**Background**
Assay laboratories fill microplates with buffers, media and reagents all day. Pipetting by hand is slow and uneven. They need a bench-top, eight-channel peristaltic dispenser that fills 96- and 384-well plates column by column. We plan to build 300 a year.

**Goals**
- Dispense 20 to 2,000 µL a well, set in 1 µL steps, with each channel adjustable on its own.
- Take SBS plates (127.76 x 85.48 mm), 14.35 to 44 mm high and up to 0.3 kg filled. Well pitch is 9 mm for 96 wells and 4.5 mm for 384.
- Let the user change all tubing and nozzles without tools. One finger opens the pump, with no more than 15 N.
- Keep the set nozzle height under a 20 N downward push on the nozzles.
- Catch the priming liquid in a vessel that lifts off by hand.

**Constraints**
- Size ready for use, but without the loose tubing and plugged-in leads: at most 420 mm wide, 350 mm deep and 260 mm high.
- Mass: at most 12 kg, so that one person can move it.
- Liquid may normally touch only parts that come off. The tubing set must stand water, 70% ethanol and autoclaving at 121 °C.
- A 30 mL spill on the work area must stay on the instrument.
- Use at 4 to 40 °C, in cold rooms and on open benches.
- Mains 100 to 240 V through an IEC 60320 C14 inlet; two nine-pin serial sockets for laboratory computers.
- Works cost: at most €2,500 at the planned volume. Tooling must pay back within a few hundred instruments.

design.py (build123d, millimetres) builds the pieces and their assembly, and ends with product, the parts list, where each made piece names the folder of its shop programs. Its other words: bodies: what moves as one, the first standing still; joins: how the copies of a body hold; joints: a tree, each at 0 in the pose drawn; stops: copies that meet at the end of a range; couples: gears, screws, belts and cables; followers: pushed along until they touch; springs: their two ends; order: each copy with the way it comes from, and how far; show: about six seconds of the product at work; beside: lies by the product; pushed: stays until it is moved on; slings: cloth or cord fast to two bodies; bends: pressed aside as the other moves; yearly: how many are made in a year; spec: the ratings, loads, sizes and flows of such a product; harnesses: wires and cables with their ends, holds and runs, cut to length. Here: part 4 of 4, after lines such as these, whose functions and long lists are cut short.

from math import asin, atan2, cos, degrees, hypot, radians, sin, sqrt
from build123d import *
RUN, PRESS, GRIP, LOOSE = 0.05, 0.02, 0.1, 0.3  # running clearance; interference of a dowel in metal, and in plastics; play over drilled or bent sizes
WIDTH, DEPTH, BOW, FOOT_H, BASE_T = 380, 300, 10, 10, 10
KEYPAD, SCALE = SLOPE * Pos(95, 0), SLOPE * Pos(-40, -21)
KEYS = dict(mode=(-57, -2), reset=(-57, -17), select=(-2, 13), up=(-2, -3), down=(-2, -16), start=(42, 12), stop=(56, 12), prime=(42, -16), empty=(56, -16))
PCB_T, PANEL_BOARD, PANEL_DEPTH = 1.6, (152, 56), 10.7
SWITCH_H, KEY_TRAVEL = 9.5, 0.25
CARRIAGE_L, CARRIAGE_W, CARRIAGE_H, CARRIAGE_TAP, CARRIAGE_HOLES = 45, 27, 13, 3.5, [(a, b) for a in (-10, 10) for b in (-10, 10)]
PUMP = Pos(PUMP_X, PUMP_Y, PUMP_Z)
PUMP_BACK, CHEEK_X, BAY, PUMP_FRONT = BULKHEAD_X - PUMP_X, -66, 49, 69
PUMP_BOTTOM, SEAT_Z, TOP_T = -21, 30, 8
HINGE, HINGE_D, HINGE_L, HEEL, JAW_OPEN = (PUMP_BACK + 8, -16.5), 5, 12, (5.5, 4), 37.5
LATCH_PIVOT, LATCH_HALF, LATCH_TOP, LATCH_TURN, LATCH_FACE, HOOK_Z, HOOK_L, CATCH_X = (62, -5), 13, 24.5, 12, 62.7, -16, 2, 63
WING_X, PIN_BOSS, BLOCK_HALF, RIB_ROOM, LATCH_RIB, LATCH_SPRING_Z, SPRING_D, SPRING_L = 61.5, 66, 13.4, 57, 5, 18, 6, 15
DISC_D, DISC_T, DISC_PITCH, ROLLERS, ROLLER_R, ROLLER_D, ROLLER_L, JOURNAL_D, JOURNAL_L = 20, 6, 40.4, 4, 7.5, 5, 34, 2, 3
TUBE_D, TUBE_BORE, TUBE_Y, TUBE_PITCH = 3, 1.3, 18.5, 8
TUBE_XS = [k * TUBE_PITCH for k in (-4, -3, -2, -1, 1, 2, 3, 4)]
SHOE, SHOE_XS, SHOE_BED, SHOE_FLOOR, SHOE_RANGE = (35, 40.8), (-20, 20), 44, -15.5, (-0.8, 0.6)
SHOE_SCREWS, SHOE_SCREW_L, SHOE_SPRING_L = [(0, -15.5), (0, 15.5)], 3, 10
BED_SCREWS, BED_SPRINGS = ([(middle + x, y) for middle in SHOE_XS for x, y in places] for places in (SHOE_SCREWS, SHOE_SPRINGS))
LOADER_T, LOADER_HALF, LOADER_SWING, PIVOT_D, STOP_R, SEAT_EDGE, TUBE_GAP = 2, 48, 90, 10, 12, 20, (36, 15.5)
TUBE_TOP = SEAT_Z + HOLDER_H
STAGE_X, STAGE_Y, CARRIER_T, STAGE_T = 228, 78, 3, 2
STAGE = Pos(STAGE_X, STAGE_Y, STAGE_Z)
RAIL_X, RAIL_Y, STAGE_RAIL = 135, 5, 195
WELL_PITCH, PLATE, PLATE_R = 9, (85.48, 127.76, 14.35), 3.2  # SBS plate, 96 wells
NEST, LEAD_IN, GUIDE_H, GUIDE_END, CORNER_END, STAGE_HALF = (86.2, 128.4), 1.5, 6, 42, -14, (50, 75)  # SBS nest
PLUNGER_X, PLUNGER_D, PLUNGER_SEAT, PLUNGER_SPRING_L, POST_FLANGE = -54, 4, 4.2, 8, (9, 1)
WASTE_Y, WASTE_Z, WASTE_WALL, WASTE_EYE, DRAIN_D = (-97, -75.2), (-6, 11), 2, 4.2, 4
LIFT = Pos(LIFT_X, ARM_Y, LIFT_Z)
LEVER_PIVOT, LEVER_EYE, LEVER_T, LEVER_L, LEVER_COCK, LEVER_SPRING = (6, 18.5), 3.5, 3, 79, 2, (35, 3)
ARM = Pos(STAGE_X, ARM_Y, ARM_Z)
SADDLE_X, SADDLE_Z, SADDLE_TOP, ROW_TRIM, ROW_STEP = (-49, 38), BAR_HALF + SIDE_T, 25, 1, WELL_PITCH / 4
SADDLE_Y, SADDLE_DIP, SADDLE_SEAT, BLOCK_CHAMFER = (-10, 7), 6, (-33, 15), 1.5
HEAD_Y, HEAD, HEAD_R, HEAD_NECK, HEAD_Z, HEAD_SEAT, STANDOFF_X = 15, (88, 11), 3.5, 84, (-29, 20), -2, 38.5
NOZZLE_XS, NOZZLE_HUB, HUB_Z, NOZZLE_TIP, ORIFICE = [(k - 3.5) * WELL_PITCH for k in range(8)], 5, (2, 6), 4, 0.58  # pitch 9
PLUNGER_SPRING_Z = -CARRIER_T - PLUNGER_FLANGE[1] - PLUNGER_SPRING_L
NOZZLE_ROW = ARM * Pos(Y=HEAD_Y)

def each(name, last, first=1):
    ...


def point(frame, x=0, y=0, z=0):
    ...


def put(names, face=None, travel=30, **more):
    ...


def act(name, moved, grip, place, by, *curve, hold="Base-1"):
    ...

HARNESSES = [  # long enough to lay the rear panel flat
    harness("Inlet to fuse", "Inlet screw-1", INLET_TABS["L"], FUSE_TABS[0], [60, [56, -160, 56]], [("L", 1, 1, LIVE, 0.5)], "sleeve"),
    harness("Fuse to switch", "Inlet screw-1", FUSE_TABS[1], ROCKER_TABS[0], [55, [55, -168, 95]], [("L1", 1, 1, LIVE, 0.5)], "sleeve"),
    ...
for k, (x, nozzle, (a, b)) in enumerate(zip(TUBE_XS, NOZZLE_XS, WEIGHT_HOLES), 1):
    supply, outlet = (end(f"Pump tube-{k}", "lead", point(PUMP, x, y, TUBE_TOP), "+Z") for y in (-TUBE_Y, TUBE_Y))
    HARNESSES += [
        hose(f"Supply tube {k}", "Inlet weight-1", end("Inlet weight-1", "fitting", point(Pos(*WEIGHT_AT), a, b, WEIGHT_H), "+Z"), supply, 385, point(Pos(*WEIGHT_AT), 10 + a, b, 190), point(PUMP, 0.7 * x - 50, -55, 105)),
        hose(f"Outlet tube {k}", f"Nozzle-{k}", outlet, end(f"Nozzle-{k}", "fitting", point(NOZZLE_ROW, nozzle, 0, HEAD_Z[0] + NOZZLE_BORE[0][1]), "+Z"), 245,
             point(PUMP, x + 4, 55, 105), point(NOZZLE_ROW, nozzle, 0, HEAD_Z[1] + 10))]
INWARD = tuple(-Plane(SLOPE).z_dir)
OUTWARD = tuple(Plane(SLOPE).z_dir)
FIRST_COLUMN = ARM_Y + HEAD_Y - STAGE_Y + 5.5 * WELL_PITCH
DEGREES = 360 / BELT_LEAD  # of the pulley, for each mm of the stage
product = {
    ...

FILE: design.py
    "springs": [
        {"copy": "Latch spring-1", "from": ["frame", point(PUMP, PUMP_FRONT - SPRING_L, 0, LATCH_SPRING_Z)], "to": ["latch", point(PUMP, PUMP_FRONT, 0, LATCH_SPRING_Z)]},
        {"copy": "Lever spring-1", "from": ["lift", point(LIFT, LEVER_SPRING[0], 0, LEVER_SPRING[1])], "to": ["lever", point(LIFT, LEVER_SPRING[0], 0, LEVER_SPRING[1] + SPRING_L)]},
        {"copy": "Plunger spring-1", "from": ["plunger", point(STAGE, PLUNGER_X, 0, PLUNGER_SPRING_Z)], "to": ["shift", point(STAGE, PLUNGER_X, 0, PLUNGER_SPRING_Z + PLUNGER_SPRING_L)]},
        *[{"copy": f"Shoe spring-{k + 1}", "from": ["jaw", point(PUMP, x, y, SHOE_FLOOR)], "to": [f"shoe {k // 4 + 1}", point(PUMP, x, y, SHOE_FLOOR + SHOE_SPRING_L)]}
          for k, (x, y) in enumerate(BED_SPRINGS)]],
    "slings": [[name, "frame", "loader"] for name in each("Pump tube", 8)],
    "bends": [[f"Pump tube-{k + 1}", f"Roller-{k // 4 * ROLLERS + j + 1}"] for k in range(8) for j in range(ROLLERS)] + [["Plate spring-1", "Microplate-1"]],
    "beside": ["Inlet weight-1"],  # in use it lies in the reagent bottle
    "harnesses": HARNESSES,
    "order": [
        put("Base-1"), put(each("Foot", 4), "-Z"), put(each("Foot screw", 4), "-Z"), put(["Lock washer-3", "Guard gasket-1"], "+Z"),
        put(["Long lug-1", "Short lug-1", "Arched lug-1", "Splash guard-1", "Sensor-1", "Stage rail-1", "Bulkhead-1", "Idler post-1", *each("Fixing block", 5)], "+Z"),
        {"group": "drive", "steps": [put("Motor plate-1"), put(["Motor-2", "Motor shaft-2"], "-X"), put(each("Motor screw", 8, 5), "+X"), put(["Pulley-1", "Tie mount-3"], "+X"), put("Set screw-6", "+Z")]},
        put("@drive", "+Z"), put("Brace-1", "+Z"), put(each("Bulkhead screw", 10, 9) + ["Lock washer-4"], "-X"), put("Earth screw-2", "-X"), put(each("Washer", 2), "-Z"),
        put(each("Base screw", 20) + each("Deck screw", 7) + each("Lug screw", 6), "-Z"), put(each("Rail screw", 8) + ["Earth screw-1"], "+Z"),
        put("Stage carriage-1", "-Y", STAGE_RAIL), *[put(each(name, 2), "+Z") for name in ("Stop pin", "Cam post")],
        *[put([f"Cam hub-{k}", f"Cam roller-{k}"], "+Z") for k in (1, 2)], put(each("Cam screw", 2), "+Z"), put("Tension screw-1", "+Y"),
        put(["Motor-1", "Motor shaft-1"], "-X"), put("Power supply-1", "+Z", 200), put("Tie mount-1", "-X"), put("Tie mount-5", "+Y"),
        put(each("Motor screw", 4) + each("Supply screw", 2) + ["Tie mount-4"], "+X"), put(["Idler-1", "Idler hub-1"], "+X"), put("Idler screw-1", "+X"),
        {"group": "shuttle", "steps": [put("Shuttle-1"), put(each("Shift bush", 2), "+X"), put(each("Shift bush", 4, 3), "-X")]},
        {"group": "carrier", "steps": [put("Yoke-1"), put(each("Shift rod", 2), "-X"), put("@shuttle", "-X", 40), put(each("Rod clip", 2), "+Z"), put(["Detent-2", "Detent ball-2"], "+Y"),
                                       put("Carrier-1", "-Z"), put("Plunger bush-1", "-Z"), put(["Plunger-1", *each("Carrier screw", 3), *each("Levelling screw", 2)], "+Z"),
                                       put("Plunger spring-1", "-Z"), put("Washer-3", "-Z"), put("Plunger clip-1", "-X")]},
        {"group": "belt plate", "steps": [put("Belt plate-1"), put("Home pin-1", "+Z")]},

        # The endless belt is laid over both pulleys, and tensioned by the screw in the brace before the idler post is tightened
        put("@belt plate", "+Z"), put("Belt-1", in_place="wound"), put("Belt clamp-1", path=[[0, 0, 4], [30, 0, 0]]), put("@carrier", "+Z"), put(each("Shuttle screw", 4) + each("Clamp screw", 2), "+Z"),
        put("Lift rail-1", "+X"), put(each("Rail screw", 12, 9), "+X"), put("Lift carriage-1", "+Z", 120),
        {"group": "slide", "steps": [put("Height slide-1"), put("Sensor-2", "+Y"), put(each("Arm screw", 2), "-Y"), put("Lever spring-1", "+Z"), put("Height lever-1", "+Z"), put("Lever pin-1", "-Y")]},
        put("@slide", "+X"), put(each("Slide screw", 4), "+X", 100), put("Rod holder-1", "-Y"), put("Lock rod-1", "+Z", 130), put("Rod holder-2", "+Z"), put(each("Bulkhead screw", 4), "-X"),
        put("Window liner-1", "+X"), put(each("Liner screw", 2), "+Z"),
        {"group": "middle disc", "steps": [put("Rotor disc-2"), put(each("Roller bush", 8, 5), "-X"), put(each("Roller bush", 12, 9), "+X")]},
        {"group": "front disc", "steps": [put("Rotor disc-3"), put(each("Roller bush", 16, 13), "-X")]},
        {"group": "rollers", "steps": [put("Rotor disc-1"), *[put(names, "+X") for names in (each("Roller bush", 4), each("Roller", 4), "@middle disc", each("Roller", 8, 5), "@front disc")]]},
        {"group": "rotor", "steps": [put("Loading arm-1"), put(each("Holder pin", 2), "+Z"), put("Pivot bush-1", "+X"), put("Pivot bush-2", "-X"), put("@rollers", "-Z"),
                                     put("Rotor shaft-1", "-X", 120), put(each("Set screw", 4, 2), "+Z")]},
        {"group": "nose", "steps": [put("Front block-1"), put(["Outer ring-2", "Inner ring-2"], "-X"), put(["Catch-2", "Catch ball-2"], "-X"), put(each("Pump dowel", 4, 3), "+Z"),
                                    put("Latch spring-1", "+X"), put("Latch-1", "+X"), put("Latch pin-1", "-Y")]},
        {"group": "top", "steps": [put("Pump top-1"), put("Holder seat-1", "-Z"), put(each("Seat screw", 2), "-Z"), put(each("Holder pin", 4, 3), "+Z")]},
        {"group": "jaw", "steps": [put("Jaw-1"), put(each("Shoe spring", 8), "+Z", 50), put(each("Track shoe", 2), "+Z", 50), put(["Bumper-1", *each("Shoe screw", 4)], "-Z")]},
        {"group": "pump", "steps": [put("Rear block-1"), put(["Outer ring-1", "Inner ring-1"], "+X"), put("Swing pin-1", "+X"), put(["Catch-1", "Catch ball-1"], "+X"),
                                    put(["Coupling-1", *each("Pump dowel", 2)], "+Z", 50), put("Jaw sensor-1", "-Z"),
                                    put(each("Sensor screw", 2), "+Y"), put("@rotor", "+X", 100), put("@nose", "+X"), put("@top", "+Z"), put(each("Top screw", 6) + ["Set screw-1"], "+Z", 40),
                                    put(["Screw strip-1", *each("Screw cap", 2)], "+Z"),
                                    put("@jaw", path=[[-HOOK_L - GRIP, 0, 0], [0, 0, -60]]), put(each("Friction washer", 2), "-Z"),
                                    *[put(name, face) for k, face in ((1, "-Y"), (2, "+Y")) for name in (f"Friction washer-{k + 2}", f"Disc spring-{k}", f"Hinge screw-{k}")]]},
        put("@pump", "+X"), put(each("Bulkhead screw", 8, 5), "-X", 70), put("Set screw-5", "+Z", 40),
        put(each("Spacer", 4), "-X"), put("Control board-1", "-X"), put(each("Board screw", 4), "-X"),
        {"group": "panel", "steps": [put("Panel board-1"), *[put([f"Key switch-{k}", f"Key stem-{k}"], OUTWARD) for k in range(1, len(KEYS) + 1)]]},
        # The inserts are not pushed in: they stand in the mould when the housing is cast
        {"group": "housing", "steps": [put("Housing-1"), put(each("Panel insert", 6), INWARD), put(each("Rear insert", 4), "-X"), put("@panel", INWARD),
                                       put(each("Panel screw", 6), INWARD), put("Display filter-1", OUTWARD), put("Seal film-1", OUTWARD), put(["Keypad foil-1", "Height scale-1"], OUTWARD)]},
        put("@housing", "+X", 320), put("Side screw-1", "-Y"), put("Side screw-2", "+Y"),
        {"group": "rear", "steps": [put("Rear panel-1"), put(["Earth stud-1", "Mains inlet-1", "Fuse holder-1", "Mains switch-1", *each("Serial socket", 2)], "-X", 40),
                                    put(each("Inlet screw", 2) + each("Jack post", 4), "-X"), put(each("Socket nut", 2) + each("Jack nut", 4) + ["Tie mount-2"], "+X"),
                                    *[put(f"{name}-{k}", "+X") for k in (1, 2) for name in ("Lock washer", "Earth nut")]]},
        put("@rear", "-X", 45), put(each("Rear screw", 7), "-X"),
        {"group": "holder", "steps": [put("Head holder-1"), put(["Catch-3", "Catch ball-3"], "-Y"), put("Sensor flag-1", "-X")]},
        {"group": "arm", "steps": [put("Arm bar-1"), put("Guide pin-1", "-X"), put(each("Arm dowel", 2), "-Y"), put("@holder", "+X", 110), put(each("Keeper screw", 2), "-Y"), put("Side strip-1", "-Y"),
                                   put(each("Strip screw", 2), "-Y"), put("Knob-1", "+X"), put("Lock screw-1", "+Z"), put("Dog screw-1", "+Y"), put(["Detent-1", "Detent ball-1"], "+Y")]},
        put("@arm", path=[[0, -5.2, 0], [140, 0, 0]]), put(each("Arm screw", 4, 3), "-Y"),
        {"group": "stage", "steps": [put("Stage-1"), put(each("Stage post", 2), "-Z"), put(each("Post screw", 2), "-Z"), put(["Plate guide-1", "Corner guide-1", "Plate spring-1"], "+Z"),
                                     put(each("Guide screw", 4) + each("Waste pin", 2) + ["Leaf screw-1"], "+Z"), put(each("Grip ring", 2), "+Z"), put("Waste vessel-1", "+Z")]},
        put("@stage", "+X", 150, aside={name: [0, 0, 2] for name in ("Plunger-1", "Washer-3", "Plunger clip-1")}), put("Microplate-1", "+Z"),
        put(each("Tube holder", 2), "+Z"), *[put(name, "-Y") for name in each("Slider", 8)], put(each("Calibration screw", 8), "+Z"), put(each("Pump tube", 8), in_place="threaded"),
        put("Holder cover-1", "-Y"), put(each("Cover screw", 2), "-Y"), put("Holder cover-2", "+Y"), put(each("Cover screw", 4, 3), "+Y"),
        {"group": "head", "steps": [put("Nozzle head-1"), put(each("Standoff pin", 2), "-Z"), *[put(names, "-Y") for names in (each("Nozzle", 8), "Head cover-1", each("Head screw", 2))]]},
        put("@head", "+Z", 60, aside={"Catch ball-3": [0, -0.6, 0]}), put("Inlet weight-1", "+Z"),
    ],
    "show": [
        {"light": True, "seconds": 0.2}, {"move": {"rotor": 720}, "seconds": 0.8, "steady": True},
        *[step for k in range(12) for step in ({"move": {"drive": (FIRST_COLUMN - k * WELL_PITCH) * DEGREES}, "seconds": 0.2 if k else 0.5},
                                               {"move": {"rotor": 900 + 180 * k}, "seconds": 0.15})],
        {"move": {"drive": 0}, "seconds": 1}],
    "spec": {
        "size": [DEPTH + BOW, WIDTH, None], "grams": 10000, "volts": 230, "watts": 50,
        "mates": [["Stage-1", "SBS nest"], ["Microplate-1", "SBS plate"], ["Microplate-1", "wells 96"], ["Nozzle head-1", "pitch 9"]],
        "wetted": each("Pump tube", 8) + each("Nozzle", 8) + ["Inlet weight-1", "Waste vessel-1"], "meets": ["water", "ethanol", "autoclave"], "range_c": [4, 40],
        "work": [{"drive": "drive", "by": "motor", "out": "carriage", "travel": STAGE_RAIL - CARRIAGE_L, "newtons": 20, "rated": 500}],
        "flows": [{"of": "water", "bar": 0.5, "in": point(PUMP, TUBE_XS[0], -TUBE_Y, TUBE_TOP - 1), "out": point(NOZZLE_ROW, NOZZLE_XS[0], 0, HEAD_Z[0] - NOZZLE_TIP + 1), "bore": 0.5}],
        "acts": [
            act("push pump latch", "latch", "Latch-1", point(PUMP, PUMP_FRONT + 2.5, 0, 20), ["Latch spring-1", *each("Shoe spring", 8), ["Latch-1", "Jaw-1"], ["Latch-1", "Latch pin-1"]],
                [0, 11.3], [10, 12.7], [10.5, 3.2], [LATCH_TURN, 3.4]),
            act("lower pump jaw", "jaw", "Jaw-1", point(PUMP, 59, 0, PUMP_BOTTOM), ["friction hinge, 660 N mm"], [1, 1], [JAW_OPEN, 1.3]),
            act("raise loading arm", "loader", "Loading arm-1", point(PUMP, 44, -31, SEAT_Z - LOADER_T), ["stretch of the eight tubes", "sprung balls of the bought catches"], [LOADER_SWING, 2], [65, 2], [4, 5], [0, 0.5]),
            act("shut pump jaw", "jaw", "Jaw-1", point(PUMP, 59, 0, PUMP_BOTTOM), ["friction hinge, 660 N mm", "pinch of the eight tubes on the sprung shoes"], [JAW_OPEN, 5.4], [1, 5.8], [0, 80], hold="Pump top-1"),
            act("seat nozzle head", "head", "Nozzle head-1", point(NOZZLE_ROW, 0, 0, HEAD_Z[1] - 3), ["sprung ball of the bought catch"], [46, -0.3], [33, -0.3], [32, 13], [30, 3], [1, 3], [0, -4]),
            act("slide stage in", "stage", "Stage-1", point(STAGE, STAGE_HALF[0] - 10, 0, STAGE_T / 2), ["Plunger spring-1", ["Plunger-1", "Stage-1"]], [40, 0.5], [9, 0.5], [8, 11], [6, 16], [4, 6], [0, -1]),
            act("plate in nest", "plate", "Microplate-1", point(STAGE, 0, 0, 12), ["Plate spring-1"], [20, -0.45], [4, -0.45], [2, 2.5], [0, 1.5]),
            act("squeeze height lever", "lever", "Height lever-1", point(LIFT, LEVER_L, 0, 24.5), ["Lever spring-1"], [0, 6], [LEVER_COCK, 8]),
            act("set nozzle height", "lift", "Height slide-1", point(LIFT, LEVER_L, 0, -4), [], [0, 4], [30, 4]),
            act("shift nozzle row", "row", "Head holder-1", point(ARM, 25, SADDLE_Y[0], 20), ["sprung ball of the bought detent"], [0, 8], [-ROW_STEP / 2, 3], [-ROW_STEP, -2]),
            act("key press", "start key", "Key stem-6", point(KEYPAD, *KEYS["start"], SWITCH_H - PANEL_DEPTH), ["dome of the switch, through the foil"], [0, 1.8], [0.15, 4.8], [KEY_TRAVEL, 5.2]),
            act("lift waste vessel", "waste", "Waste vessel-1", point(STAGE, 40, sum(WASTE_Y) / 2, 5), [[name, "Waste vessel-1"] for name in each("Grip ring", 2)], [0, 0.1], [0.5, 8], [3.4, 8], [4, 0.1], [20, 0.1]),
        ],
    },
}
